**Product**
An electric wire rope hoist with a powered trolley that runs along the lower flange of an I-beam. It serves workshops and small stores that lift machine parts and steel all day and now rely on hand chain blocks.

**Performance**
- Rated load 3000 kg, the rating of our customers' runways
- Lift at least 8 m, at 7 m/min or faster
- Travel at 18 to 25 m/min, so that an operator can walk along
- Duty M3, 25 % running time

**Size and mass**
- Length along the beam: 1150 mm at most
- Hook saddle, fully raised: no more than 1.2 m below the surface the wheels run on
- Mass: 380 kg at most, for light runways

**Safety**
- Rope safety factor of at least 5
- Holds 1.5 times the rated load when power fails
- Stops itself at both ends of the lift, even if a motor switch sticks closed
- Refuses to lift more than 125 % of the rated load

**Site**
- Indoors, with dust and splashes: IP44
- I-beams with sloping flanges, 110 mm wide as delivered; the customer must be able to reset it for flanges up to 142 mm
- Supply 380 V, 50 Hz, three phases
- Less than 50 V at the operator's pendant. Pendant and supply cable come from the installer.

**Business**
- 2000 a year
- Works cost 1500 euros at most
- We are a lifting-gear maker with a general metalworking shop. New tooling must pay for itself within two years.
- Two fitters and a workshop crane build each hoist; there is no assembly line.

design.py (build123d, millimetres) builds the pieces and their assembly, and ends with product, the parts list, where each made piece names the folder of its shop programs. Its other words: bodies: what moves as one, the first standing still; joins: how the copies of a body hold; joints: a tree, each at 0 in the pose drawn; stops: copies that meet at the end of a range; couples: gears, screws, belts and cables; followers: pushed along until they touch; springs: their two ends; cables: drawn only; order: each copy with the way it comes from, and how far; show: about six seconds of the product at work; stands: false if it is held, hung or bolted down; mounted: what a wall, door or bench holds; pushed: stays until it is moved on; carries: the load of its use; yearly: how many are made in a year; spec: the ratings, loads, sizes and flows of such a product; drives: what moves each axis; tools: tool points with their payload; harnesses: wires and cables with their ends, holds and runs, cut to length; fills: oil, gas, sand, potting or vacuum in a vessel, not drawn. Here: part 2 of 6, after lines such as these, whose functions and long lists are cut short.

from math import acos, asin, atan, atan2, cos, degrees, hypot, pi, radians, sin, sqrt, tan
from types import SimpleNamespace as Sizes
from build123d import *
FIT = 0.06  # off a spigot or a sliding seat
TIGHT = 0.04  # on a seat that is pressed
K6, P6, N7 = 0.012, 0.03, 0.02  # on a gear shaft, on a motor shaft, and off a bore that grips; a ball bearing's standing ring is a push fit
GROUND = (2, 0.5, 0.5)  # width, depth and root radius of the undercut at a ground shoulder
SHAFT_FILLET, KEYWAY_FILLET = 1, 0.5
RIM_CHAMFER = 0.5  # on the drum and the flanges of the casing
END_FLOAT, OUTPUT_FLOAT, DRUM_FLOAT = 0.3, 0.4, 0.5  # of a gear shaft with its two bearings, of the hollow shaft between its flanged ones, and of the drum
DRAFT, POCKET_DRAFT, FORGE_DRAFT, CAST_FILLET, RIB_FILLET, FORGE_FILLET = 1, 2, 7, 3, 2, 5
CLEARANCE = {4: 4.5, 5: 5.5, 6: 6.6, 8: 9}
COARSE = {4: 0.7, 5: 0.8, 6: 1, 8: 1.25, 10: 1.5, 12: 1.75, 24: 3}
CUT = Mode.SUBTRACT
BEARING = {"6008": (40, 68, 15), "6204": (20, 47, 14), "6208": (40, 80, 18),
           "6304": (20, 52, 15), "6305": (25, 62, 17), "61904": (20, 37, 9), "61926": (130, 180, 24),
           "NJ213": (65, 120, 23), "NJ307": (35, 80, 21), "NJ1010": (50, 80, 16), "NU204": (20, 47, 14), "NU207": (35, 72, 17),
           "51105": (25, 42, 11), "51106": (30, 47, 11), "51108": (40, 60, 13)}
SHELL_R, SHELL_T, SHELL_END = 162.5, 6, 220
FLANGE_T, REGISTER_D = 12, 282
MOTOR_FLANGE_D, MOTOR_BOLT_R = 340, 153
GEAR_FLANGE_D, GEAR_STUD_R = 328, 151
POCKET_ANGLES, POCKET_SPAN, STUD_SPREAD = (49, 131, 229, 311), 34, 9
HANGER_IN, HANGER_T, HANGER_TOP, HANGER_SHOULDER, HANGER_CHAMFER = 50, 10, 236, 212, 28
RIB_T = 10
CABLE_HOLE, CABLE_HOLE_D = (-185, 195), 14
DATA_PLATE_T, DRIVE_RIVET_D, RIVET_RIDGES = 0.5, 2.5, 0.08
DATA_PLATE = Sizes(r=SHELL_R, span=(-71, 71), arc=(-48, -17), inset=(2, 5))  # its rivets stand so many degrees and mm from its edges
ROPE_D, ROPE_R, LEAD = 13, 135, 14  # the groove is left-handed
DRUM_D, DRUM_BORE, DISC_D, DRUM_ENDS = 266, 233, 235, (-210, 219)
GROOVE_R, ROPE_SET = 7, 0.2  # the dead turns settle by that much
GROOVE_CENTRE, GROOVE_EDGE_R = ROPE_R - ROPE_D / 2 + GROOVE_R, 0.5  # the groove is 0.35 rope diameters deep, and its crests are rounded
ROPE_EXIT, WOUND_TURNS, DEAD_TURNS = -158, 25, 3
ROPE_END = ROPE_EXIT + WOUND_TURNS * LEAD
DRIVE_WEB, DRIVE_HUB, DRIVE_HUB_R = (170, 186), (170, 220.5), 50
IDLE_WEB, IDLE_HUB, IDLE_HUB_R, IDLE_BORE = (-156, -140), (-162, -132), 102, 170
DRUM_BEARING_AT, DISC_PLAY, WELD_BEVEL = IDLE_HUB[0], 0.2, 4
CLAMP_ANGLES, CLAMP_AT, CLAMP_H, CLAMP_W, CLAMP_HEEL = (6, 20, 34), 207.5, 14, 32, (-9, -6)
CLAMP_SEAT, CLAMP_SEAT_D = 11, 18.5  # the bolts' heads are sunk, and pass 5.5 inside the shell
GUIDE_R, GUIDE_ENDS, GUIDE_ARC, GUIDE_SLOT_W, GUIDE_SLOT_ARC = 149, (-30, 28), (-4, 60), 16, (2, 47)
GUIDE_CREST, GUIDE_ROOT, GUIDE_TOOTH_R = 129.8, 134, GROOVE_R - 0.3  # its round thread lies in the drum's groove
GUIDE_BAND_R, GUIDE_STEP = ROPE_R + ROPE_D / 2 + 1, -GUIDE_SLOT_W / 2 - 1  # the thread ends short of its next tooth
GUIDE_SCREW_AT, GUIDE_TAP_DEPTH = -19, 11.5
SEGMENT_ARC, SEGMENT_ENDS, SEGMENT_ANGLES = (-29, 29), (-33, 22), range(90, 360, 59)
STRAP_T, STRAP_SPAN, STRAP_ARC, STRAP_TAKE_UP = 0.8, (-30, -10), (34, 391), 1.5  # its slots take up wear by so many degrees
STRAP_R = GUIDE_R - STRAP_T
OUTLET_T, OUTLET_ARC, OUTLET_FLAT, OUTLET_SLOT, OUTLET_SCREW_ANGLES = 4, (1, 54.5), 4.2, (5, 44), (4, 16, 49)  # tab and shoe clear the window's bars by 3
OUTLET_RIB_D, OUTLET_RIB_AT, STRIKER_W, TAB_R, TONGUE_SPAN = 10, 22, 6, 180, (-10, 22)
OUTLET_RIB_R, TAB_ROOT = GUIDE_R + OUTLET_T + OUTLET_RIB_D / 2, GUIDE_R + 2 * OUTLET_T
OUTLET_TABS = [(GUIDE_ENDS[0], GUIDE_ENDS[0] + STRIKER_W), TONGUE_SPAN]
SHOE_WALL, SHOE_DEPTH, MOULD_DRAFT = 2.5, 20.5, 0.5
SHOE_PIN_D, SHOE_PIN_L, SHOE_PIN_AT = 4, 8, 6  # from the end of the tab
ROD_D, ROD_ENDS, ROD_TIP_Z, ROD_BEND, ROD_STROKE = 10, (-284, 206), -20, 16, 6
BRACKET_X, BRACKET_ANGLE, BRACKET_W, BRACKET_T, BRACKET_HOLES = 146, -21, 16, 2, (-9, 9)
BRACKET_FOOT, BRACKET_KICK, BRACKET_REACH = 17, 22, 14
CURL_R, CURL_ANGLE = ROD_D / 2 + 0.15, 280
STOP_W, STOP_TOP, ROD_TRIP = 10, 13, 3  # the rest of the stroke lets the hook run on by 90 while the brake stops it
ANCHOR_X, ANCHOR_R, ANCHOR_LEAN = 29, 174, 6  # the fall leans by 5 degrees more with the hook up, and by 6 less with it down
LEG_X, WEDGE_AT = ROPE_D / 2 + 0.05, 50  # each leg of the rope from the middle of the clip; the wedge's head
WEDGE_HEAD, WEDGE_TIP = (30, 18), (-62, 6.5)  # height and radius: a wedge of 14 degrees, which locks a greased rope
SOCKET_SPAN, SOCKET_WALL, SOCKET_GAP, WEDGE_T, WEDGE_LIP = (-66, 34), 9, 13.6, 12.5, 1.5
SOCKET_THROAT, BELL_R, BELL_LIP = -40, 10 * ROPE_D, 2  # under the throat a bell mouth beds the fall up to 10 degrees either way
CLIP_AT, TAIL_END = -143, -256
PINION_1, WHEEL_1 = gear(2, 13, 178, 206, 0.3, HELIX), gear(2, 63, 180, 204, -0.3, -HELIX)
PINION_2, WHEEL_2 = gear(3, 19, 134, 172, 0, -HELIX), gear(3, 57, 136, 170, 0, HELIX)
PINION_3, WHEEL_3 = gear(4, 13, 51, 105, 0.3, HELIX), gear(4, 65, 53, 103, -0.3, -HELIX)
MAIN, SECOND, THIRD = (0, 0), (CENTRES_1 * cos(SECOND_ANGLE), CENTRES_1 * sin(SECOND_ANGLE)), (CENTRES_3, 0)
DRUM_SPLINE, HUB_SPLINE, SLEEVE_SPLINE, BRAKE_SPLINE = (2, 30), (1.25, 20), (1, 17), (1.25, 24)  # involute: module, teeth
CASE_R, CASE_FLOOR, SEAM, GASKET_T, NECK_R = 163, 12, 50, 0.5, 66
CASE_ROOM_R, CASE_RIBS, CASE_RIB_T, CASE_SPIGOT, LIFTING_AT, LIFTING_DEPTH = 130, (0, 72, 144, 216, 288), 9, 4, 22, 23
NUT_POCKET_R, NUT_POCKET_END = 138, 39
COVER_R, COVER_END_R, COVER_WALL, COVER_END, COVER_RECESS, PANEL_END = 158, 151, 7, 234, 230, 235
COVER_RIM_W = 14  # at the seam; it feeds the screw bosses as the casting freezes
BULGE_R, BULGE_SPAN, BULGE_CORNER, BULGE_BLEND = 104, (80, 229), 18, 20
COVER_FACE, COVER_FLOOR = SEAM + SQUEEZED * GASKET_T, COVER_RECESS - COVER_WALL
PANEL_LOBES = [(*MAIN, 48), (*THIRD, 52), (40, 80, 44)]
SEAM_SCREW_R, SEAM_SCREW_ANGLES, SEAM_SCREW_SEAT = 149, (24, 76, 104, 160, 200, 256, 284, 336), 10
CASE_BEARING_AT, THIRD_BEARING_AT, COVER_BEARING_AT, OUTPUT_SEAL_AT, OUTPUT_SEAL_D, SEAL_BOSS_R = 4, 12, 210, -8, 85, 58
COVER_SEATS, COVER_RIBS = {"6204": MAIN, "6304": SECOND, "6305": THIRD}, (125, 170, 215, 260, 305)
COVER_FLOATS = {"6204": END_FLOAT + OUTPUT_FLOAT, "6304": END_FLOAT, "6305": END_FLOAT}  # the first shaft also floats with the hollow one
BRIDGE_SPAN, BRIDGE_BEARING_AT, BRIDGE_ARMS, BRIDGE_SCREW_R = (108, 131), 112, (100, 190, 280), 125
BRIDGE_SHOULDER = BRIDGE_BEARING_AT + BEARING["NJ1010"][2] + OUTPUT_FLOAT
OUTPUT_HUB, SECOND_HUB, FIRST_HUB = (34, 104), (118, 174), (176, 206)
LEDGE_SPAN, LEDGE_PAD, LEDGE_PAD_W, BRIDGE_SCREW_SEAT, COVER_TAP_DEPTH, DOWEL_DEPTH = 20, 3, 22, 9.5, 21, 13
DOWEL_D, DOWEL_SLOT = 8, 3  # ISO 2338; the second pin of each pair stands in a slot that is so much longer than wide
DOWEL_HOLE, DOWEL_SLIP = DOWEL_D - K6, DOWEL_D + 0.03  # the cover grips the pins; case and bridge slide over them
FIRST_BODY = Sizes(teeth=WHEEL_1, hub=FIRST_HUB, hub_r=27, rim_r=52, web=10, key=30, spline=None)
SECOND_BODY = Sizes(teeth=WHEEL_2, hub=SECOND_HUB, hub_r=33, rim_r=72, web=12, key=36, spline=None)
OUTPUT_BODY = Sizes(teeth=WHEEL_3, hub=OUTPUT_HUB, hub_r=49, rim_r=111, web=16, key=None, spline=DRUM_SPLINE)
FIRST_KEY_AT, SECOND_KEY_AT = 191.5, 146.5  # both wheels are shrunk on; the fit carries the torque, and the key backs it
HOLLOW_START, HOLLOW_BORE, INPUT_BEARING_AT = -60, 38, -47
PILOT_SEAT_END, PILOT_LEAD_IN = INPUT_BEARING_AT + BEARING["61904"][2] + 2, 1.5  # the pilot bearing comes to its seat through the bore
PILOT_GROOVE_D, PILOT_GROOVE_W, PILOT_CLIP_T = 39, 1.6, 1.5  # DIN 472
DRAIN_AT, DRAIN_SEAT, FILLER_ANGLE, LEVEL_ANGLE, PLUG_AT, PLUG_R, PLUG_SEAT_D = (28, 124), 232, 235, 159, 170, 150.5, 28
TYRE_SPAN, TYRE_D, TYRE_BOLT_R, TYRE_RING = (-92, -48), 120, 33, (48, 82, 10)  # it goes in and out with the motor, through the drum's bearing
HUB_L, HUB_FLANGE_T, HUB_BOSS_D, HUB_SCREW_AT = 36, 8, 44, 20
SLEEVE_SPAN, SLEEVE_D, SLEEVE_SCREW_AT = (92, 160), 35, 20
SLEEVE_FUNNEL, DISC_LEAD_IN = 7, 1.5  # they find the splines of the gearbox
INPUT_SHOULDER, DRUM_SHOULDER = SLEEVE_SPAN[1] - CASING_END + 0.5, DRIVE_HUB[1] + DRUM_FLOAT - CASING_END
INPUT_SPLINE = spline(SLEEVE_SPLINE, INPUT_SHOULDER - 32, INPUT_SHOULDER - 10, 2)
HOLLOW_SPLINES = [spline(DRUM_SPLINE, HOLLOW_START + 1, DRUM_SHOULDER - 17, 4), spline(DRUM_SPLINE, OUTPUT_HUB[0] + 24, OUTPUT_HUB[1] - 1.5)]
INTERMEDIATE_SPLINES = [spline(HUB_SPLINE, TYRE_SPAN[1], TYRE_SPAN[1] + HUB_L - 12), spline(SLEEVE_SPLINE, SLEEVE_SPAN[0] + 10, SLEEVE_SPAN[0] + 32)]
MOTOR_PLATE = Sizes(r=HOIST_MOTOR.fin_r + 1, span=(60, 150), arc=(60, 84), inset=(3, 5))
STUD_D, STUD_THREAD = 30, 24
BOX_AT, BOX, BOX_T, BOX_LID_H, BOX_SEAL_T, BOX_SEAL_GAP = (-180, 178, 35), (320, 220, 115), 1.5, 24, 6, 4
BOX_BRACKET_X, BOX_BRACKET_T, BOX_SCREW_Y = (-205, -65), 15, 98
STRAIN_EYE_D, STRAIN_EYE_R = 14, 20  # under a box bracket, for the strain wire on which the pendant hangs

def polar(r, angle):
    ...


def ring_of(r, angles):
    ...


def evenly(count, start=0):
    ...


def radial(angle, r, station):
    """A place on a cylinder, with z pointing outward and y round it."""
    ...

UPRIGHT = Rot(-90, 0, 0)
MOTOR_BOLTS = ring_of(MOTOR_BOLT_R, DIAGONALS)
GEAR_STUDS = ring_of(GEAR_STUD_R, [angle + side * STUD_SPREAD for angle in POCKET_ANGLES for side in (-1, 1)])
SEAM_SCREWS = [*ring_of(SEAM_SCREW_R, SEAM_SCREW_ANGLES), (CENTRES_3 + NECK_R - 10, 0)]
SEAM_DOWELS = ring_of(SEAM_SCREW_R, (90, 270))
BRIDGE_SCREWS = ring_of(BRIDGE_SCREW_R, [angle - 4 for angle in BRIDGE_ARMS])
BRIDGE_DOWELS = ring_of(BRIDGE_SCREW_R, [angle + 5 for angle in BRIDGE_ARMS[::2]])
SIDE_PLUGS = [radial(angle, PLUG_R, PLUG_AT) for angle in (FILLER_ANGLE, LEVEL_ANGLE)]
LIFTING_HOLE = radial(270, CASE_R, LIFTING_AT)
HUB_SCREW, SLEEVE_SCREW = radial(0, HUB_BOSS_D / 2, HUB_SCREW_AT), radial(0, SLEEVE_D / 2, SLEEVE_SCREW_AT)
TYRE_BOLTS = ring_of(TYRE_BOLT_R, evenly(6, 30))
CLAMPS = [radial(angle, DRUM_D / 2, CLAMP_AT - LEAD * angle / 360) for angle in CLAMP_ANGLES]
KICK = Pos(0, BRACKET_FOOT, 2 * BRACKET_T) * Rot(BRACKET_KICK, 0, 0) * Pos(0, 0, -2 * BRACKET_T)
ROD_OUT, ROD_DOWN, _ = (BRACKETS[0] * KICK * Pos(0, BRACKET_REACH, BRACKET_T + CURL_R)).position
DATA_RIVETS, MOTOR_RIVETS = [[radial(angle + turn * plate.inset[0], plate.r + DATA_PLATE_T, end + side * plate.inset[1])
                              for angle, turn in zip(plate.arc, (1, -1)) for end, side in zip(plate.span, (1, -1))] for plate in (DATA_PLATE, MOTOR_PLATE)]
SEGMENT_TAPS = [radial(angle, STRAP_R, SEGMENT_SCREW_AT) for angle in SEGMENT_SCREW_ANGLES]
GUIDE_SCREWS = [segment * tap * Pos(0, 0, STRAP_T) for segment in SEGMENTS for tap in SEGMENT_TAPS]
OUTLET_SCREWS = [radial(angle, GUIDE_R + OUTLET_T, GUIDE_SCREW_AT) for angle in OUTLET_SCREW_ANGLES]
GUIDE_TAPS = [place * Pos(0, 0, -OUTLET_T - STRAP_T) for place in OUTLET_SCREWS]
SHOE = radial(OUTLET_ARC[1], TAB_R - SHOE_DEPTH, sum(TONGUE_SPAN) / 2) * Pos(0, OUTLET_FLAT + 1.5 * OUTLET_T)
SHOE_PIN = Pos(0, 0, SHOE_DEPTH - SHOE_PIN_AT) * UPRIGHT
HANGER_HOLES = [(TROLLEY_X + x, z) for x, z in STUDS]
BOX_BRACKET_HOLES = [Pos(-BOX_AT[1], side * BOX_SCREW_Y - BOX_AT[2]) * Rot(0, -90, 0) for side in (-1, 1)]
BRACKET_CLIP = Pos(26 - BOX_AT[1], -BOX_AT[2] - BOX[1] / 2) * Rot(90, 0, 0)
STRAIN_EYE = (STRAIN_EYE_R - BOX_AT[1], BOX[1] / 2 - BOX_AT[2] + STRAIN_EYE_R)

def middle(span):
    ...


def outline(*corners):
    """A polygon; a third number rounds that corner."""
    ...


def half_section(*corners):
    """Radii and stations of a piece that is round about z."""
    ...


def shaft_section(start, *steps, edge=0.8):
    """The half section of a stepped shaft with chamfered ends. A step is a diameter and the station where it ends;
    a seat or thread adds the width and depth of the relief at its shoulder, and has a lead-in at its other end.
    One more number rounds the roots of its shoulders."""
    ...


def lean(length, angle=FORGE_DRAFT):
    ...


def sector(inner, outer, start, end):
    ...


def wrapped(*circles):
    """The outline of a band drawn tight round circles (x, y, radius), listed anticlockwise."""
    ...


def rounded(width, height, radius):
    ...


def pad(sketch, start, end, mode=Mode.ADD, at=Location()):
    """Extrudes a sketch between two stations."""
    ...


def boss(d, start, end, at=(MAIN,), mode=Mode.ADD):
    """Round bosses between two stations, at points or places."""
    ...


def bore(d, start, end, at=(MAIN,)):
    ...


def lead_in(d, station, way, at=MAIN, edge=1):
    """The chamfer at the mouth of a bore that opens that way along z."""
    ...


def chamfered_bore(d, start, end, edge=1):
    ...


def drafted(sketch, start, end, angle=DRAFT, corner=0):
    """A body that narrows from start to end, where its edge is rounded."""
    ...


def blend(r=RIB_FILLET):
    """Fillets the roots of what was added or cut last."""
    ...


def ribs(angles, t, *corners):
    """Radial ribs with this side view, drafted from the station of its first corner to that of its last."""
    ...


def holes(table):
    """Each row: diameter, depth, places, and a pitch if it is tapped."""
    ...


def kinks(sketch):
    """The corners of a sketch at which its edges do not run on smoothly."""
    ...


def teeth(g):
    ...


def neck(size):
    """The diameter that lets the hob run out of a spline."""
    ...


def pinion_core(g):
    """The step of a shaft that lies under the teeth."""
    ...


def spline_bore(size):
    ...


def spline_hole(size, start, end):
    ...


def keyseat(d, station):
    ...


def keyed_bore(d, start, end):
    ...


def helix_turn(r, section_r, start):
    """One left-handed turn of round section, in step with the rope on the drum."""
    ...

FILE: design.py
def casing_flange(d, thread, holes):
    with BuildPart() as part:
        with BuildSketch():
            Circle(d / 2)
            Circle(REGISTER_D / 2, mode=CUT)
        extrude(amount=FLANGE_T)
        chamfer(part.edges().filter_by(GeomType.CIRCLE).group_by(SortBy.RADIUS)[-1], RIM_CHAMFER)
        bore(thread, 0, FLANGE_T, holes)
    return part.part


def make_motor_flange():
    return casing_flange(MOTOR_FLANGE_D, 12, MOTOR_BOLTS)


def make_gearbox_flange():
    return casing_flange(GEAR_FLANGE_D, 10, GEAR_STUDS)


def make_hanger_plate():
    foot, top_end = sqrt(SHELL_R ** 2 - HANGER_IN ** 2), SHELL_END - HANGER_CHAMFER
    with BuildPart() as part:
        extrude(outline((-SHELL_END, foot), (SHELL_END, foot), (SHELL_END, HANGER_SHOULDER + 2, 4), (top_end, HANGER_TOP, 8),
                        (-top_end, HANGER_TOP, 8), (-SHELL_END, HANGER_SHOULDER + 2, 4)), HANGER_T)
        bore(STUD_D + 0.5, 0, HANGER_T, HANGER_HOLES)
        bore(CABLE_HOLE_D, 0, HANGER_T, [CABLE_HOLE])
    return part.part


def make_hanger_rib():
    with BuildPart() as part:
        with BuildSketch():
            Rectangle(2 * HANGER_IN, HANGER_SHOULDER, align=(Align.CENTER, Align.MAX))
            Circle(SHELL_R, mode=CUT)
        extrude(amount=RIB_T)
    return part.part


def box_bracket_holes():
    return [(6, 19, BOX_BRACKET_HOLES, COARSE[6]), (5, 11, [BRACKET_CLIP], COARSE[5])]


def make_box_bracket():
    """It ends below in the eye that takes the pendant's weight and the operator's pull."""
    back, top, bottom, eye = -BOX_AT[1], -BOX_AT[2] - BOX[1] / 2, -BOX_AT[2] + BOX[1] / 2, STRAIN_EYE[1]
    with BuildPart() as part:
        with BuildSketch():
            add(outline((back, top), (back + 38, top, 5), (back + 78, top + 45), (back + 2 * STRAIN_EYE_R, bottom), (back + 2 * STRAIN_EYE_R, eye), (back, eye)))
            with Locations(STRAIN_EYE):
                Circle(STRAIN_EYE_R)
                Circle(STRAIN_EYE_D / 2, mode=CUT)
            Circle(SHELL_R, mode=CUT)
        extrude(amount=BOX_BRACKET_T / 2, both=True)
        holes(box_bracket_holes())
    return part.part


def rating_plate(plate, rivets):
    with BuildPart() as part:
        pad(sector(plate.r, plate.r + DATA_PLATE_T, *plate.arc), *plate.span)
        bore(DRIVE_RIVET_D + 0.3, -2, 1, rivets)
    return part.part


def make_data_plate():
    return rating_plate(DATA_PLATE, DATA_RIVETS)


def make_motor_plate():
    return rating_plate(MOTOR_PLATE, MOTOR_RIVETS)


# ================================================================ Dead end
WEDGE_ANGLE = asin((WEDGE_HEAD[1] - WEDGE_TIP[1]) / (WEDGE_HEAD[0] - WEDGE_TIP[0]))
LOOP_R = WEDGE_HEAD[1] + ROPE_D / 2
LOOP = Pos(LOOP_R - LEG_X, WEDGE_AT)
WEDGE = LOOP * Rot(0, 0, -degrees(WEDGE_ANGLE)) * Pos(0, -WEDGE_HEAD[0])  # it leans toward the tail, so that the loaded leg runs straight


def wedge_half_width(height, offset):
    return (WEDGE_HEAD[1] + offset) / cos(WEDGE_ANGLE) - (WEDGE_HEAD[0] - height) * tan(WEDGE_ANGLE)


def socket_sides(height, offset):
    """So far outside the rope's middle line: the straight side of the loaded leg, and the slanted one of the tail."""
    slant = 2 * WEDGE_ANGLE
    return -LEG_X - offset, LOOP_R - LEG_X + (LOOP_R + offset) / cos(slant) - (WEDGE_AT - max(height, SOCKET_THROAT)) * tan(slant)


def socket_opening(height, flare=0):
    """A cross section of the pocket; its ends are round, to bed the rope."""
    left, right = socket_sides(height, ROPE_D / 2)
    with BuildSketch(mode=Mode.PRIVATE) as sketch:
        SlotOverall(right - left + 2 * flare, SOCKET_GAP + 2 * flare)
    return Pos(middle((left, right)), height) * UPRIGHT * sketch.sketch


def socket_pocket(top=SOCKET_SPAN[1]):
    return loft([socket_opening(height) for height in (SOCKET_THROAT, top)], ruled=True, mode=Mode.PRIVATE)


def socket_bell():
    depths = [share * (SOCKET_THROAT - SOCKET_SPAN[0]) for share in (0, 0.25, 0.5, 0.75, 1)]
    return loft([socket_opening(SOCKET_THROAT - depth, BELL_R - sqrt(BELL_R ** 2 - depth ** 2)) for depth in depths], mode=Mode.PRIVATE)


def make_wedge_socket():
    mouth, top = SOCKET_SPAN
    (left, narrow), (_, wide) = [socket_sides(height, ROPE_D / 2 + SOCKET_WALL) for height in SOCKET_SPAN]
    with BuildPart() as part:
        pad(outline((left, mouth), (narrow, mouth), (narrow, SOCKET_THROAT, 40), (wide, top), (left, top)), -SOCKET_GAP / 2 - SOCKET_WALL, 27)
        fillet(part.edges().group_by(Axis.Z)[0].filter_by(Axis.X, reverse=True), SOCKET_WALL)
        bore(2 * SHELL_R, -60, 60, [Pos(0, 0, ANCHOR_R) * Rot(0, -90, 0)])
        add(socket_pocket(), mode=CUT)
        add(socket_bell(), mode=CUT)
        fillet(part.faces().sort_by(Axis.Y)[0].inner_wires()[0].edges(), BELL_LIP)
    return part.part


def make_wedge():
    """A groove runs up its flanks and over its head."""
    r, low = WEDGE_HEAD[1] + GROOVE_R, WEDGE_TIP[0] - 10
    side, foot = (r * cos(WEDGE_ANGLE), WEDGE_HEAD[0] - r * sin(WEDGE_ANGLE)), wedge_half_width(low, GROOVE_R)
    with BuildPart() as part:
        extrude(wrapped(*[(0, height, radius + WEDGE_LIP) for height, radius in (WEDGE_HEAD, WEDGE_TIP)]), WEDGE_T / 2, both=True)
        with BuildLine():
            flank = Line((foot, low), side)
            ThreePointArc(side, (0, WEDGE_HEAD[0] + r), (-side[0], side[1]))
            Line((-side[0], side[1]), (-foot, low))
        with BuildSketch(Plane(flank @ 0, (0, 0, 1), flank % 0)):
            Circle(GROOVE_R)
        sweep(mode=CUT)
    return part.part


def make_rope_dead_end():
    """The loaded leg runs straight up to the wedge's head; the slack tail comes back to it above the clip."""
    slant = 2 * WEDGE_ANGLE
    loop = [(LOOP * Pos(*polar(LOOP_R, angle))).position for angle in (180, 90, -degrees(slant))]
    knee = loop[2].Y - (loop[2].X - LEG_X) / tan(slant)
    with BuildPart() as part:
        with BuildLine():
            Line((-LEG_X, TAIL_END), loop[0])
            ThreePointArc(*loop)
            FilletPolyline(loop[2], (LEG_X, knee), (LEG_X, TAIL_END), radius=BELL_R)
        with BuildSketch(Plane((-LEG_X, TAIL_END, 0), z_dir=(0, 1, 0))):
            Circle(ROPE_D / 2)
        sweep()
    return part.part


def make_rope_clip():
    """DIN 741: U-bolt, saddle and two nuts."""
    leg = ROPE_D / 2 + 4.1
    legs = [Pos(0, 0, side * leg) * Rot(0, -90, 0) for side in (-1, 1)]
    with BuildPart() as part:
        with BuildLine(Plane.XZ):
            Line((-38, leg), (ROPE_D / 2, leg))
            ThreePointArc((ROPE_D / 2, leg), (ROPE_D / 2 + leg, 0), (ROPE_D / 2, -leg))
            Line((ROPE_D / 2, -leg), (-38, -leg))
        with BuildSketch(Plane((-38, 0, leg), z_dir=(1, 0, 0))):
            Circle(4)
        sweep()
        pad(rounded(42, 24, 9), 8, 24, at=Rot(0, -90, 0))
        for place in legs:
            pad(outline(*ring_of(7.5, evenly(6))), 24, 31, at=place)
        bore(ROPE_D, -15, 15, [Pos(-LEG_X, 0, 0) * UPRIGHT])
    return part.part


# ================================================================ Drum
def drum_section():
    """The tube with the seats of its discs, and the relief in which the groove ends and the rope is clamped."""
    r, seat, inner, relief = DRUM_D / 2, DISC_D / 2, DRUM_BORE / 2, ROPE_R - ROPE_D / 2 - 0.2
    (start, end), (left, right), edge = DRUM_ENDS, (ROPE_END - 7, ROPE_END + 7.5), RIM_CHAMFER
    return half_section((seat, start + edge), (seat + edge, start), (r - edge, start), (r, start + edge),
                        (r, left), (relief, left), (relief, right), (r - edge, right), (r, right + edge),
                        (r, end - edge), (r - edge, end), (seat + edge, end), (seat, end - edge),
                        (seat, DRIVE_WEB[0]), (inner, DRIVE_WEB[0]), (inner, IDLE_WEB[1]), (seat, IDLE_WEB[1]))


def helical(section, end, turns):
    """A section in a plane through the axis, swept along so many left-handed turns up to a station."""
    path = Wire([Edge.make_helix(LEAD, LEAD, ROPE_R, (0, 0, end - turn * LEAD), lefthand=True) for turn in range(turns, 0, -1)])
    return sweep(Pos(0, 0, end - turns * LEAD) * (Plane.XZ * section), path, is_frenet=True, clean=False, mode=Mode.PRIVATE)


def groove_edge():
    """The angle from the groove's floor at which its bed runs into the rounded edge, and the centre of that edge."""
    centre, apart = DRUM_D / 2 - 0.95 * GROOVE_EDGE_R, GROOVE_R + GROOVE_EDGE_R
    angle = degrees(acos((GROOVE_CENTRE - centre) / apart))
    return angle, (centre, polar(apart, angle)[1])


def groove_section():
    angle, (centre, mouth) = groove_edge()
    (depth, bed), crest, top = polar(GROOVE_R, angle), centre + GROOVE_EDGE_R, DRUM_D / 2 + 1
    with BuildSketch(mode=Mode.PRIVATE) as sketch:
        with BuildLine():
            ThreePointArc((GROOVE_CENTRE - depth, -bed), (GROOVE_CENTRE - GROOVE_R, 0), (GROOVE_CENTRE - depth, bed))
            for side in (-1, 1):
                TangentArc((crest, side * mouth), (GROOVE_CENTRE - depth, side * bed), tangent=(0, -side))
            Polyline((crest, -mouth), (top, -mouth), (top, mouth), (crest, mouth))
        make_face()
    return sketch.sketch


def make_drum():
    with BuildPart() as part:
        revolve(drum_section(), Axis.Z)
        add(helical(groove_section(), ROPE_END, int((ROPE_END - DRUM_ENDS[0]) / LEAD) + 2), clean=False, mode=CUT)
        bore(10, -18, 1, CLAMPS)
    return part.part


def make_drive_disc():
    r, (start, web), end = (DISC_D - DISC_PLAY) / 2, DRIVE_WEB, DRIVE_HUB[1]
    with BuildPart() as part:
        revolve(half_section((0, start), (r, start), (r, web - WELD_BEVEL), (r - WELD_BEVEL, web), (DRIVE_HUB_R, web, 2 * FORGE_FILLET),
                             (DRIVE_HUB_R - lean(end - web), end), (0, end)), Axis.Z)
        spline_hole(DRUM_SPLINE, *DRIVE_HUB)
        lead_in(spline_bore(DRUM_SPLINE) - 1, end, 1, edge=DISC_LEAD_IN + 0.5)
    return part.part


def make_bearing_disc():
    seat, shoulder = (BEARING["61926"][1] - N7) / 2, DRUM_BEARING_AT + BEARING["61926"][2]
    r, (start, end), (outer, inner) = (DISC_D - DISC_PLAY) / 2, IDLE_HUB, IDLE_WEB
    with BuildPart() as part:
        revolve(half_section((seat + 1, start), (IDLE_HUB_R - lean(outer - start), start), (IDLE_HUB_R, outer, FORGE_FILLET), (r - WELD_BEVEL, outer),
                             (r, outer + WELD_BEVEL), (r, inner), (IDLE_HUB_R, inner, FORGE_FILLET), (IDLE_HUB_R - lean(end - inner), end),
                             (IDLE_BORE / 2, end), (IDLE_BORE / 2, shoulder), (seat, shoulder), (seat, start + 1)), Axis.Z)
    return part.part


def make_rope_dead_turns():
    """The turns that never leave the drum."""
    start = ROPE_END - DEAD_TURNS * LEAD
    with BuildPart() as part:
        for turn in range(DEAD_TURNS):
            add(helix_turn(ROPE_R + ROPE_SET / 2, (ROPE_D - ROPE_SET) / 2, start + turn * LEAD))
    return part.part


def rope_clamp_section():
    """Its heel stands on the drum, and its groove presses on the rope's last turn."""
    jaw, rope, (heel, sole) = ROPE_R + ROPE_D / 2 - DRUM_D / 2, CLAMP_AT - ROPE_END, CLAMP_HEEL
    with BuildSketch(mode=Mode.PRIVATE) as sketch:
        add(outline((heel, 0), (sole, 0), (sole, jaw - GROOVE_R), (rope, jaw - GROOVE_R), (rope, jaw - 2), (25, jaw - 2, 1), (25, CLAMP_H, 3),
                    (heel, CLAMP_H, 1)))
        with Locations((rope, jaw - GROOVE_R)):
            Circle(GROOVE_R, mode=CUT)
    return sketch.sketch


def make_rope_clamp():
    with BuildPart() as part:
        extrude(Plane.XZ * rope_clamp_section(), CLAMP_W / 2, both=True)
        bore(11, 0, CLAMP_H)
        revolve(half_section((0, CLAMP_SEAT), (CLAMP_SEAT_D / 2, CLAMP_SEAT, 0.5), (CLAMP_SEAT_D / 2, CLAMP_H), (0, CLAMP_H)), Axis.Z, mode=CUT)
    return part.part


# ================================================================ Rope guide and limit rod
ROPE_SLOT = radial(middle(GUIDE_SLOT_ARC), GUIDE_R, 0)
ROPE_SLOT_HALF, ROPE_SLOT_DEPTH = GUIDE_R * sin(radians(GUIDE_SLOT_ARC[1] - GUIDE_SLOT_ARC[0]) / 2) - GUIDE_SLOT_W / 2, 24


def guide_section(start, end, r):
    """A segment before its thread is cut. The strap lies on its back, in a rebate if that stands higher."""
    rebate = [(STRAP_R, STRAP_SPAN[1] + 0.5), (r, STRAP_SPAN[1] + 0.5)] if r > STRAP_R else []
    return half_section((GUIDE_CREST, start), (STRAP_R, start), *rebate, (r, end), (GUIDE_BAND_R + 1.5, end), (GUIDE_BAND_R, end - 1.5),
                        (GUIDE_BAND_R, GUIDE_STEP), (GUIDE_CREST, GUIDE_STEP))


def guide_segment(arc, section):
    """A thread that runs in the empty groove, and a band that keeps the first turns down."""
    with BuildSketch(mode=Mode.PRIVATE) as between_teeth:
        with Locations((GUIDE_ROOT, 0)):
            Rectangle(GUIDE_ROOT - GUIDE_CREST + 0.5, LEAD, align=(Align.MAX, Align.CENTER))
        with Locations(*[(GROOVE_CENTRE, side * LEAD / 2) for side in (-1, 1)]):
            Circle(GUIDE_TOOTH_R, mode=CUT)
    revolve(Rot(0, 0, arc[0]) * section, Axis.Z, arc[1] - arc[0])
    add(Rot(0, 0, 180) * helical(between_teeth.sketch, 0, 3), mode=CUT)


def make_guide_front():
    with BuildPart() as part:
        guide_segment(GUIDE_ARC, guide_section(*GUIDE_ENDS, GUIDE_R))
        pad(wrapped(*[(0, y, GUIDE_SLOT_W / 2) for y in (-ROPE_SLOT_HALF, ROPE_SLOT_HALF)]), -ROPE_SLOT_DEPTH, 1, CUT, ROPE_SLOT)
        bore(6, -GUIDE_TAP_DEPTH, 1, GUIDE_TAPS)
    return part.part


def make_guide_rear():
    with BuildPart() as part:
        guide_segment(SEGMENT_ARC, guide_section(*SEGMENT_ENDS, STRAP_R))
        bore(5, -GUIDE_TAP_DEPTH, 1, SEGMENT_TAPS)
    return part.part


def make_guide_strap():
    """It carries the rear segments like a chain; the outlet plate clamps both its ends on the front one."""
    slot = wrapped(*[(0, y, CLEARANCE[6] / 2) for y in (-radians(STRAP_TAKE_UP) * STRAP_R, 0)])
    with BuildPart() as part:
        pad(sector(STRAP_R, GUIDE_R, *STRAP_ARC), *STRAP_SPAN)
        bore(CLEARANCE[5], -2, 1, GUIDE_SCREWS)
        bore(CLEARANCE[6], -1, 2, GUIDE_TAPS[-1:])
        for place in GUIDE_TAPS[:-1]:
            pad(slot, -1, 2, CUT, place)
    return part.part


def make_outlet_plate():
    """The wear plate round the rope's slot. Its upper tab strikes the limit stops, and its lower one carries the shoe."""
    t = OUTLET_T
    with BuildPart() as part:
        pad(sector(GUIDE_R, GUIDE_R + t, *OUTLET_ARC), *GUIDE_ENDS)
        for angle, side, tab in zip(OUTLET_ARC, (-1, 1), OUTLET_TABS):
            bend = Rot(0, 0, angle) * Pos(TAB_ROOT, side * OUTLET_FLAT)
            pad(outline((-2 * t, 0), (-t, 0), (-t, -side * OUTLET_FLAT), (-2 * t, -side * OUTLET_FLAT)), *GUIDE_ENDS, at=bend)
            pad(sector(t, 2 * t, 180, 180 - 90 * side), *tab, at=bend)
            pad(outline((0, 2 * side * t), (TAB_R - TAB_ROOT, 2 * side * t), (TAB_R - TAB_ROOT, side * t), (0, side * t)), *tab, at=bend)
        pad(sector(GUIDE_R - 1, TAB_ROOT, *OUTLET_SLOT), -GUIDE_SLOT_W / 2, GUIDE_SLOT_W / 2, CUT)
        bore(GUIDE_SLOT_W, -1, 2 * t, [radial(angle, GUIDE_R, 0) for angle in OUTLET_SLOT])
        bore(CLEARANCE[6], -t - 1, 1, OUTLET_SCREWS)
        bore(SHOE_PIN_D, -t, t, [SHOE * SHOE_PIN])
    return part.part


def make_outlet_rib():
    """It stiffens the side of the plate that has no screws."""
    with BuildPart() as part:
        with BuildSketch(Plane.XZ.rotated((0, 0, OUTLET_ARC[0]))), Locations((OUTLET_RIB_R, OUTLET_RIB_AT)):
            Circle(OUTLET_RIB_D / 2)
        revolve(axis=Axis.Z, revolution_arc=OUTLET_ARC[1] - OUTLET_ARC[0])
    return part.part


def shoe_pocket():
    """Its draft makes it grip the tab."""
    return drafted(rounded(TONGUE_SPAN[1] - TONGUE_SPAN[0] + 1.6, OUTLET_T, 0.9), 0, SHOE_DEPTH + 0.5, MOULD_DRAFT, 0.65)


def shoe_body():
    return drafted(rounded(TONGUE_SPAN[1] - TONGUE_SPAN[0] + 2 * SHOE_WALL + 1, OUTLET_T + 2 * SHOE_WALL, 3), 0, SHOE_DEPTH + SHOE_WALL, MOULD_DRAFT, 2)


def make_guide_shoe():
    """It slides on the window's lower bar and keeps the guide from turning."""
    with BuildPart() as part:
        add(shoe_body())
        add(shoe_pocket(), mode=CUT)
        bore(SHOE_PIN_D, -SHOE_PIN_L, SHOE_PIN_L, [SHOE_PIN])
    return part.part


def make_limit_rod():
    with BuildPart() as part:
        with BuildLine():
            FilletPolyline((ROD_ENDS[1], 0), (ROD_ENDS[0], 0), (ROD_ENDS[0], ROD_TIP_Z + ROD_DOWN), radius=ROD_BEND)
        with BuildSketch(Plane.YZ.offset(ROD_ENDS[1])):
            Circle(ROD_D / 2)
        sweep()
    return part.part


def make_rod_bracket():
    across, t, width = Location(Plane.YZ), BRACKET_T, (-BRACKET_W / 2, BRACKET_W / 2)
    with BuildPart() as part:
        pad(outline((-BRACKET_FOOT, 0), (BRACKET_FOOT, 0), (BRACKET_FOOT, t), (-BRACKET_FOOT, t)), *width, at=across)
        pad(sector(t, 2 * t, -90, BRACKET_KICK - 90), *width, at=across * Pos(BRACKET_FOOT, 2 * t))
        pad(outline((0, 0), (BRACKET_REACH, 0), (BRACKET_REACH, t), (0, t)), *width, at=KICK * across)
        pad(sector(CURL_R, CURL_R + t, -90, CURL_ANGLE - 90), *width, at=KICK * across * Pos(BRACKET_REACH, t + CURL_R))
        bore(5.5, 0, BRACKET_T, [(0, y) for y in BRACKET_HOLES])
    return part.part


def make_limit_stop():
    with BuildPart() as part:
        extrude(Plane.ZY * outline((-8, STOP_TOP, 2), (-8, -6, 2), (-2, -12), (-2, -37, 2), (8, -37, 2), (8, STOP_TOP, 2)), STOP_W / 2, both=True)
        bore(ROD_D + 0.1, -STOP_W, STOP_W, [Rot(0, 90, 0)])
        bore(5, 0, STOP_TOP, [UPRIGHT])
    return part.part


# ================================================================ Gearbox
def lobed(main_r, lobe_r, blend):
    """The main circle with the lobe round the third shaft."""
    with BuildSketch(mode=Mode.PRIVATE) as sketch:
        Circle(main_r)
        with Locations(THIRD):
            Circle(lobe_r)
        fillet([v for v in sketch.vertices() if abs(v.Y) > 1], blend)
    return sketch.sketch


def seam_opening():
    with BuildSketch(mode=Mode.PRIVATE) as sketch:
        add(lobed(COVER_R - COVER_RIM_W, NECK_R - 9, 12))
        with Locations(*SEAM_SCREWS, *SEAM_DOWELS):
            Circle(10, mode=CUT)
        fillet(kinks(sketch), CAST_FILLET)
    return sketch.sketch


def bearing_pocket(name, start, at, relief=2, play=END_FLOAT):
    """A blind seat in a cover, relieved under the inner ring."""
    _, outside, width = BEARING[name]
    bore(outside, start - 1, start + width + play, [at])
    bore(outside - 8, start, start + width + relief, [at])
    lead_in(outside, start, -1, at)


def dowel_slot(dowels):
    """The centres of the ends of the second pin's slot, which points at the first pin."""
    first, second = map(Vector, dowels)
    return [tuple(second + (second - first).normalized() * side * DOWEL_SLOT / 2)[:2] for side in (-1, 1)]


def gear_case_room(top=SEAM):
    """The room inside, with pockets between the ribs that brace the two bearing seats."""
    shelf = THIRD_BEARING_AT + BEARING["NJ307"][2]
    with BuildPart(mode=Mode.PRIVATE) as part:
        with BuildSketch(mode=Mode.PRIVATE) as room:
            add(lobed(CASE_ROOM_R, NECK_R - 9, 12))
            add(sector(CASE_ROOM_R - 10, COVER_R - 10, 166, 194))
            with Locations(SEAM_SCREWS[-1]):
                Circle(10, mode=CUT)
            fillet(kinks(room), 5)
        add(drafted(room.sketch, top, shelf, POCKET_DRAFT, CAST_FILLET))
        with BuildSketch(mode=Mode.PRIVATE) as bays:
            Circle(CASE_ROOM_R - 5)
            Circle(BEARING["NJ213"][1] / 2 + 10, mode=CUT)
            with Locations(THIRD):
                Circle(BEARING["NJ307"][1] / 2 + 14, mode=CUT)
            with Locations(*[Rot(0, 0, angle) for angle in CASE_RIBS]):
                Rectangle(CASE_R, CASE_RIB_T, align=(Align.MIN, Align.CENTER), mode=CUT)
            fillet(kinks(bays), 7)
        add(drafted(bays.sketch, shelf, CASE_FLOOR - CASE_SPIGOT, POCKET_DRAFT, CAST_FILLET))
    return part.part


def nut_pocket(angle, reach=CASE_R + 10):
    with BuildPart(mode=Mode.PRIVATE) as part:
        pad(sector(NUT_POCKET_R, reach, angle - POCKET_SPAN / 2, angle + POCKET_SPAN / 2), CASE_FLOOR, NUT_POCKET_END)
        fillet(part.edges(), CAST_FILLET)
    return part.part

def make_gear_case():
    """Its two roller bearings come apart, so that it goes on and off both shafts without force."""
    main, third = BEARING["NJ213"][1], BEARING["NJ307"][1]
    shelf, spigot = THIRD_BEARING_AT + BEARING["NJ307"][2], (REGISTER_D - FIT) / 2
    with BuildPart() as part:
        add(drafted(lobed(CASE_R, NECK_R, 10), SEAM, 0))
        revolve(half_section((0, OUTPUT_SEAL_AT), (SEAL_BOSS_R - 4, OUTPUT_SEAL_AT), (SEAL_BOSS_R, -CASE_SPIGOT), (spigot - 1, -CASE_SPIGOT), (spigot, 1 - CASE_SPIGOT), (spigot, 0), (0, 0)), Axis.Z)
        add([gear_case_room(), *map(nut_pocket, POCKET_ANGLES)], mode=CUT)
        bore(main - N7, CASE_BEARING_AT, SEAM)
        lead_in(main, shelf, 1)
        bore(main - 14, CASE_BEARING_AT - 2, SEAM)
        chamfered_bore(OUTPUT_SEAL_D, OUTPUT_SEAL_AT, SEAM)
        bore(third - N7, THIRD_BEARING_AT, SEAM, [THIRD])
        lead_in(third, shelf, 1, THIRD)
        bore(third - 10, THIRD_BEARING_AT - 2, SEAM, [THIRD])
        bore(11, -1, CASE_FLOOR, GEAR_STUDS)
        bore(9, 0, SEAM, SEAM_SCREWS)
        bore(14, -1, SEAM_SCREW_SEAT, SEAM_SCREWS)
        bore(DOWEL_SLIP, SEAM - DOWEL_DEPTH, SEAM, SEAM_DOWELS[:1])
        pad(wrapped(*[(*end, DOWEL_SLIP / 2) for end in dowel_slot(SEAM_DOWELS)]), SEAM - DOWEL_DEPTH, SEAM, CUT)
        bore(10, -LIFTING_DEPTH, 1, [LIFTING_HOLE])  # for an eye bolt
    return part.part


def make_gear_gasket():
    with BuildPart() as part:
        with BuildSketch():
            add(lobed(COVER_R, NECK_R, 10))
            add(seam_opening(), mode=CUT)
            with Locations(*SEAM_SCREWS, *SEAM_DOWELS):
                Circle(4.5, mode=CUT)
        extrude(amount=GASKET_T)
    return part.part


def bulge(inset):
    with BuildPart(mode=Mode.PRIVATE) as part:
        add(drafted(lobed(COVER_END_R - inset, BULGE_R + 1 - inset, 36 + inset), BULGE_SPAN[0] + inset, BULGE_SPAN[1] - inset))
        ends = part.faces().filter_by(Plane.XY)
        fillet(ends.edges(), BULGE_CORNER - inset)
    return part.part


def gear_cover_body():
    rim = COVER_END_R - 10
    with BuildPart(mode=Mode.PRIVATE) as part:
        revolve(half_section((0, COVER_FACE), (COVER_R, COVER_FACE), (COVER_END_R, COVER_END, 8), (rim, COVER_END, 2), (rim - 3, COVER_RECESS, 3),
                             (0, COVER_RECESS)), Axis.Z)
        add(bulge(0))
        blend(BULGE_BLEND)
        pad(lobed(COVER_R - 2, NECK_R, 12), COVER_FACE, BULGE_SPAN[0] + 10)
        blend(CAST_FILLET)
        add(drafted(wrapped(*PANEL_LOBES), COVER_FLOOR, PANEL_END, POCKET_DRAFT, 2.5))
        blend()
        with Locations((*DRAIN_AT, DRAIN_SEAT - 2)):
            Cone(16, 15, 4)
    return part.part


def gear_cover_room():
    """The room inside, round the ledges of the bridge, the bearing bosses and their ribs."""
    ledge, inner = BRIDGE_SPAN[1] + LEDGE_PAD, BRIDGE_SCREW_R - LEDGE_PAD_W / 2
    with BuildPart(mode=Mode.PRIVATE) as part:
        pad(seam_opening(), COVER_FACE, BULGE_SPAN[0] + CAST_FILLET)
        revolve(half_section((0, BULGE_SPAN[0]), (COVER_R - COVER_WALL - 1, BULGE_SPAN[0], 1.5), (COVER_END_R - COVER_WALL, COVER_FLOOR, 6), (0, COVER_FLOOR)), Axis.Z)
        boss(2 * NECK_R - 18, BULGE_SPAN[0] + CAST_FILLET, BULGE_SPAN[0] + 20, [THIRD])
        add(bulge(COVER_WALL))
        for angle in BRIDGE_ARMS:
            revolve(Rot(0, 0, angle - LEDGE_SPAN / 2) * half_section(
                (inner, BRIDGE_SPAN[1]), (inner + LEDGE_PAD_W, BRIDGE_SPAN[1]), (inner + LEDGE_PAD_W + LEDGE_PAD, ledge, CAST_FILLET), (COVER_R, ledge),
                (COVER_R, ledge + 44), (inner, ledge + 22, CAST_FILLET)), Axis.Z, LEDGE_SPAN, mode=CUT)
            blend(CAST_FILLET)
        for d, plugs in ((PLUG_SEAT_D + 2, SIDE_PLUGS), (PLUG_SEAT_D - 2, [Pos(*DRAIN_AT, DRAIN_SEAT)])):
            bore(d, -13, 0, plugs)
            blend()
        for angle in COVER_RIBS:
            pad(wrapped((0, COVER_BEARING_AT + 6, 3), (0, COVER_FLOOR + 3, 4)), 20, COVER_R, CUT, Rot(0, 0, angle) * Location(Plane.YZ))
            blend()
        for name, at in COVER_SEATS.items():
            r = BEARING[name][1] / 2 + 8
            revolve(Pos(*at) * half_section((0, COVER_BEARING_AT), (r, COVER_BEARING_AT, 2), (r, COVER_FLOOR + 0.5, CAST_FILLET), (r + 4, COVER_FLOOR + 0.5),
                                            (0, COVER_FLOOR + 2)), Axis((*at, 0), (0, 0, 1)), mode=CUT)
    return part.part


def make_gear_cover():
    plugs = [*SIDE_PLUGS, Pos(*DRAIN_AT, DRAIN_SEAT)]
    with BuildPart() as part:
        add(gear_cover_body())
        add(gear_cover_room(), mode=CUT)
        for name, at in COVER_SEATS.items():
            bearing_pocket(name, COVER_BEARING_AT, at, play=COVER_FLOATS[name])
        bore(PLUG_SEAT_D, 0, 6, plugs)
        bore(16, -16, 0, plugs)  # M16 x 1.5
        for face, screw, screws, dowels in ((COVER_FACE, 8, SEAM_SCREWS, SEAM_DOWELS), (BRIDGE_SPAN[1], 10, BRIDGE_SCREWS, BRIDGE_DOWELS)):
            bore(screw, face, face + COVER_TAP_DEPTH, screws)
            bore(DOWEL_HOLE, face, face + DOWEL_DEPTH, dowels)
    return part.part


def bridge_outline():
    with BuildSketch(mode=Mode.PRIVATE) as sketch:
        add(wrapped((*MAIN, 54), (*SECOND, 36)))
        with Locations(*[Rot(0, 0, angle) for angle in BRIDGE_ARMS]):
            add(outline((0, -21), (BRIDGE_SCREW_R + 12, -21), (BRIDGE_SCREW_R + 12, 21), (0, 21)))
        fillet(kinks(sketch), 9)
    return sketch.sketch


def make_bearing_bridge():
    """It carries the inner ends of the hollow shaft and the second shaft."""
    with BuildPart() as part:
        add(drafted(bridge_outline(), *BRIDGE_SPAN))
        bore(BEARING["NJ1010"][1] - N7, BRIDGE_SPAN[0], BRIDGE_SHOULDER)
        bore(BEARING["6304"][1], BRIDGE_BEARING_AT, BRIDGE_SPAN[1], [SECOND])
        for name, at, face, way in zip(("NJ1010", "6304"), (MAIN, SECOND), BRIDGE_SPAN, (-1, 1)):
            bore(BEARING[name][1] - 8, *BRIDGE_SPAN, [at])
            lead_in(BEARING[name][1], face, way, at)
        bore(11, *BRIDGE_SPAN, BRIDGE_SCREWS)
        bore(17.5, BRIDGE_SPAN[0], BRIDGE_SPAN[0] + BRIDGE_SCREW_SEAT, BRIDGE_SCREWS)
        bore(DOWEL_SLIP, *BRIDGE_SPAN, BRIDGE_DOWELS[:1])
        pad(wrapped(*[(*end, DOWEL_SLIP / 2) for end in dowel_slot(BRIDGE_DOWELS)]), BRIDGE_SPAN[1] - DOWEL_DEPTH, BRIDGE_SPAN[1], CUT)
    return part.part


def first_shaft_section():
    return shaft_section(INPUT_SPLINE.start - 1, (neck(SLEEVE_SPLINE), INPUT_SHOULDER, SHAFT_FILLET), (20 + K6, INPUT_BEARING_AT + BEARING["61904"][2], *GROUND),
                         (25, PINION_1.start - 18), (22.4, COVER_BEARING_AT, SHAFT_FILLET), (20 + K6, COVER_BEARING_AT + BEARING["6204"][2] + 1, *GROUND), edge=0.5)


def make_first_shaft():
    with BuildPart() as part:
        revolve(first_shaft_section(), Axis.Z)
        teeth(INPUT_SPLINE)
        teeth(PINION_1)
    return part.part


def second_shaft_section():
    width = BEARING["6304"][2]
    return shaft_section(BRIDGE_BEARING_AT, (20 + K6, BRIDGE_BEARING_AT + width, *GROUND), (28, PINION_2.start, SHAFT_FILLET), pinion_core(PINION_2),
                         (38, FIRST_HUB[0], SHAFT_FILLET), (FIRST_BODY.key + TIGHT, FIRST_HUB[1] - 0.5, *GROUND), (20 + K6, COVER_BEARING_AT + width, *GROUND))


def make_second_shaft():
    with BuildPart() as part:
        revolve(second_shaft_section(), Axis.Z)
        keyseat(FIRST_BODY.key, FIRST_KEY_AT)
        teeth(PINION_2)
    return part.part


def third_shaft_section():
    return shaft_section(THIRD_BEARING_AT, (35 + K6, THIRD_BEARING_AT + BEARING["NJ307"][2], *GROUND), (43, PINION_3.start, SHAFT_FILLET),
                         pinion_core(PINION_3), (43, SECOND_HUB[0], SHAFT_FILLET), (SECOND_BODY.key + TIGHT, SECOND_HUB[1] - 0.5, *GROUND),
                         (25 + K6, COVER_BEARING_AT + BEARING["6305"][2], *GROUND))


def make_third_shaft():
    with BuildPart() as part:
        revolve(third_shaft_section(), Axis.Z)
        keyseat(SECOND_BODY.key, SECOND_KEY_AT)
        teeth(PINION_3)
    return part.part


def hollow_shaft(splines):
    """It slides over the first shaft, which already carries the pilot bearing."""
    seat, wide = BEARING["61904"][1], PILOT_SEAT_END + PILOT_LEAD_IN
    with BuildPart() as part:
        revolve(shaft_section(HOLLOW_START, (neck(DRUM_SPLINE), DRUM_SHOULDER, SHAFT_FILLET), (65 + K6, CASE_BEARING_AT + BEARING["NJ213"][2], *GROUND),
                              (76, OUTPUT_HUB[0]), (neck(DRUM_SPLINE), OUTPUT_HUB[1] - 0.5, SHAFT_FILLET),
                              (50 + K6, BRIDGE_BEARING_AT + BEARING["NJ1010"][2], *GROUND), edge=0.5), Axis.Z)
        for g in splines:
            teeth(g)
        revolve(half_section((0, HOLLOW_START), (seat / 2, HOLLOW_START), (seat / 2, PILOT_SEAT_END), (HOLLOW_BORE / 2, wide),
                             (HOLLOW_BORE / 2, BRIDGE_SPAN[1]), (0, BRIDGE_SPAN[1])), Axis.Z, mode=CUT)
        lead_in(seat, HOLLOW_START, -1)
        bore(PILOT_GROOVE_D, INPUT_BEARING_AT - PILOT_GROOVE_W, INPUT_BEARING_AT)
    return part.part


def make_hollow_shaft():
    return hollow_shaft(HOLLOW_SPLINES)


def wheel_side(w, way, stock=0):
    """One side of a forged wheel, from the end of its hub over the web to the face of its rim."""
    hub, face = [span[way > 0] + way * stock for span in (w.hub, (w.teeth.start, w.teeth.end))]
    web = middle((w.teeth.start, w.teeth.end)) + way * w.web / 2
    return [(w.hub_r - lean(hub - web), hub), (w.hub_r, web, FORGE_FILLET), (w.rim_r, web, FORGE_FILLET), (w.rim_r + lean(face - web), face)]


def forged_wheel(w):
    g, rim = w.teeth, w.teeth.r - 2 * w.teeth.module
    with BuildPart() as body:
        revolve(half_section((0, w.hub[0]), *wheel_side(w, -1), (rim, g.start), (rim, g.end), *wheel_side(w, 1)[::-1], (0, w.hub[1])), Axis.Z)
        if w.key:
            keyed_bore(w.key, *w.hub)
        else:
            spline_hole(w.spline, *w.hub)
    with BuildPart() as part:
        teeth(g)
        add(Pos(0, 0, g.start - 1) * Solid.make_cylinder(rim, g.end - g.start + 2), clean=False, mode=CUT)
        add(body.part, clean=False)
    return part.part


def make_first_wheel():
    return forged_wheel(FIRST_BODY)


def make_second_wheel():
    return forged_wheel(SECOND_BODY)


def make_output_wheel():
    return forged_wheel(OUTPUT_BODY)


def plain_ring(inside, outside, length):
    with BuildPart() as part:
        with BuildSketch():
            Circle(outside / 2)
            Circle(inside / 2, mode=CUT)
        extrude(amount=length)
    return part.part


def stepped_spacer(bore_d, nose_d, d, length):
    """It bears on the hub of a wheel, and with its nose on an inner ring."""
    with BuildPart() as part:
        boss(d, 0, length - 1)
        boss(nose_d, 0, length)
        bore(bore_d, 0, length)
    return part.part


def make_second_spacer():
    return stepped_spacer(20.2, 30, 42, COVER_BEARING_AT - FIRST_HUB[1])


def make_third_spacer():
    return stepped_spacer(25.2, 35, 48, COVER_BEARING_AT - SECOND_HUB[1])


def make_output_spacer():
    return plain_ring(50.2, 59, BRIDGE_BEARING_AT - OUTPUT_HUB[1])


# ================================================================ Coupling
def make_coupling_hub():
    with BuildPart() as part:
        revolve(shaft_section(0, (86, HUB_FLANGE_T), (HUB_BOSS_D, HUB_L)), Axis.Z)
        spline_hole(HUB_SPLINE, 0, HUB_L)
        bore(9, 0, HUB_FLANGE_T, TYRE_BOLTS)
        bore(6, -13, 1, [HUB_SCREW])
    return part.part


def intermediate_shaft_section():
    return shaft_section(TYRE_SPAN[1] - 1, (neck(HUB_SPLINE), TYRE_SPAN[1] + HUB_L), (26, TYRE_SPAN[1] + HUB_L + 6), (30, SLEEVE_SPAN[0] - 10),
                         (20, SLEEVE_SPAN[0], SHAFT_FILLET), (neck(SLEEVE_SPLINE), INTERMEDIATE_SPLINES[1].end + 1), edge=0.5)


def make_intermediate_shaft():
    with BuildPart() as part:
        revolve(intermediate_shaft_section(), Axis.Z)
        for g in INTERMEDIATE_SPLINES:
            teeth(g)
    return part.part


def make_coupling_sleeve():
    length = SLEEVE_SPAN[1] - SLEEVE_SPAN[0]
    with BuildPart() as part:
        revolve(shaft_section(0, (SLEEVE_D, length)), Axis.Z)
        spline_hole(SLEEVE_SPLINE, 0, length)
        lead_in(spline_bore(SLEEVE_SPLINE) - 1, length, 1, edge=SLEEVE_FUNNEL + 0.5)
        bore(6, -13, 1, [SLEEVE_SCREW])
    return part.part


def make_coupling_tyre():
    """Rubber, bonded to two tapped steel rings."""
    width, r, bead, t = TYRE_SPAN[1] - TYRE_SPAN[0], TYRE_D / 2, TYRE_RING[1] / 2, TYRE_RING[2]
    with BuildPart() as part:
        revolve(half_section((bead, 0), (r, 0, 17), (r, width, 17), (bead, width), (bead, width - t), (r - 8, width - t, 8), (r - 8, t, 8), (bead, t)), Axis.Z)
    return part.part


def make_tyre_ring():
    with BuildPart() as part:
        add(plain_ring(*TYRE_RING))
        bore(8, 0, TYRE_RING[2], TYRE_BOLTS)
    return part.part


# ================================================================ Conical brake motors
def cone_cut(m, gap, mode):
    """The cone of the air gap, grown by gap."""
    revolve(half_section((0, m.core[0]), (m.cone[0] + gap, m.core[0]), (m.cone[1] + gap, m.core[1]), (0, m.core[1])), Axis.Z, mode=mode)


def stator_slots(m):
    flank = [(r, width / 2) for r, width in m.slot]
    with BuildSketch(mode=Mode.PRIVATE) as sketch, PolarLocations(0, m.slots, 180 / m.slots):
        Polygon(*[(r, -half) for r, half in flank], *flank[::-1], align=None)
    return sketch.sketch


def rotor_slots(m):
    with BuildSketch(mode=Mode.PRIVATE) as sketch, PolarLocations(m.cage_r + 1, m.bars, 180 / m.bars):
        Rectangle(m.cone[0] - m.cage_r, m.bar_w, align=(Align.MIN, Align.CENTER))
    return sketch.sketch


def make_stator(m):
    with BuildPart() as part:
        boss(m.stator_d + m.shrink, *m.core)
        cone_cut(m, m.gap, CUT)
        pad(stator_slots(m), *m.core, CUT)
    return part.part


def make_winding(m):
    outer, corner = m.stator_d / 2 - 5, m.head / 5
    with BuildPart() as part:
        pad(stator_slots(m), *m.core)
        cone_cut(m, m.gap + m.wedge, CUT)
        for face, way, r in zip(m.core, (-1, 1), m.cone):
            end = face + way * m.head
            revolve(half_section((r + 2, face), (outer, face), (outer, end, corner), (r + 4, end, corner)), Axis.Z)
    return part.part


def make_rotor_core(m):
    with BuildPart() as part:
        cone_cut(m, 0, Mode.ADD)
        pad(rotor_slots(m), *m.core, CUT)
        bore(m.seat_d, *m.core)
    return part.part


def cage_wings(m):
    """They stand on both rings and stir the air round the ends of the winding."""
    wings, inner = [], m.cage_r + 1.5
    for face, way, r in zip(m.core, (-1, 1), m.cone):
        root, tip = face + way * m.ring, face + way * (m.ring + m.wing)
        wings += ribs(evenly(m.bars // 2, 360 / m.bars), m.bar_w, (inner, root), (r - 3, root), (r - 3.4, tip), (inner + 0.4, tip))
    return wings


def make_rotor_cage(m):
    with BuildPart() as part:
        pad(rotor_slots(m), *m.core)
        cone_cut(m, 0, Mode.INTERSECT)
        for face, way, r in zip(m.core, (-1, 1), m.cone):
            end = face + way * m.ring
            revolve(half_section((m.cage_r, face), (r - 0.5, face), (r - 2.5, end), (m.cage_r + 1, end)), Axis.Z)
        add(cage_wings(m))
    return part.part
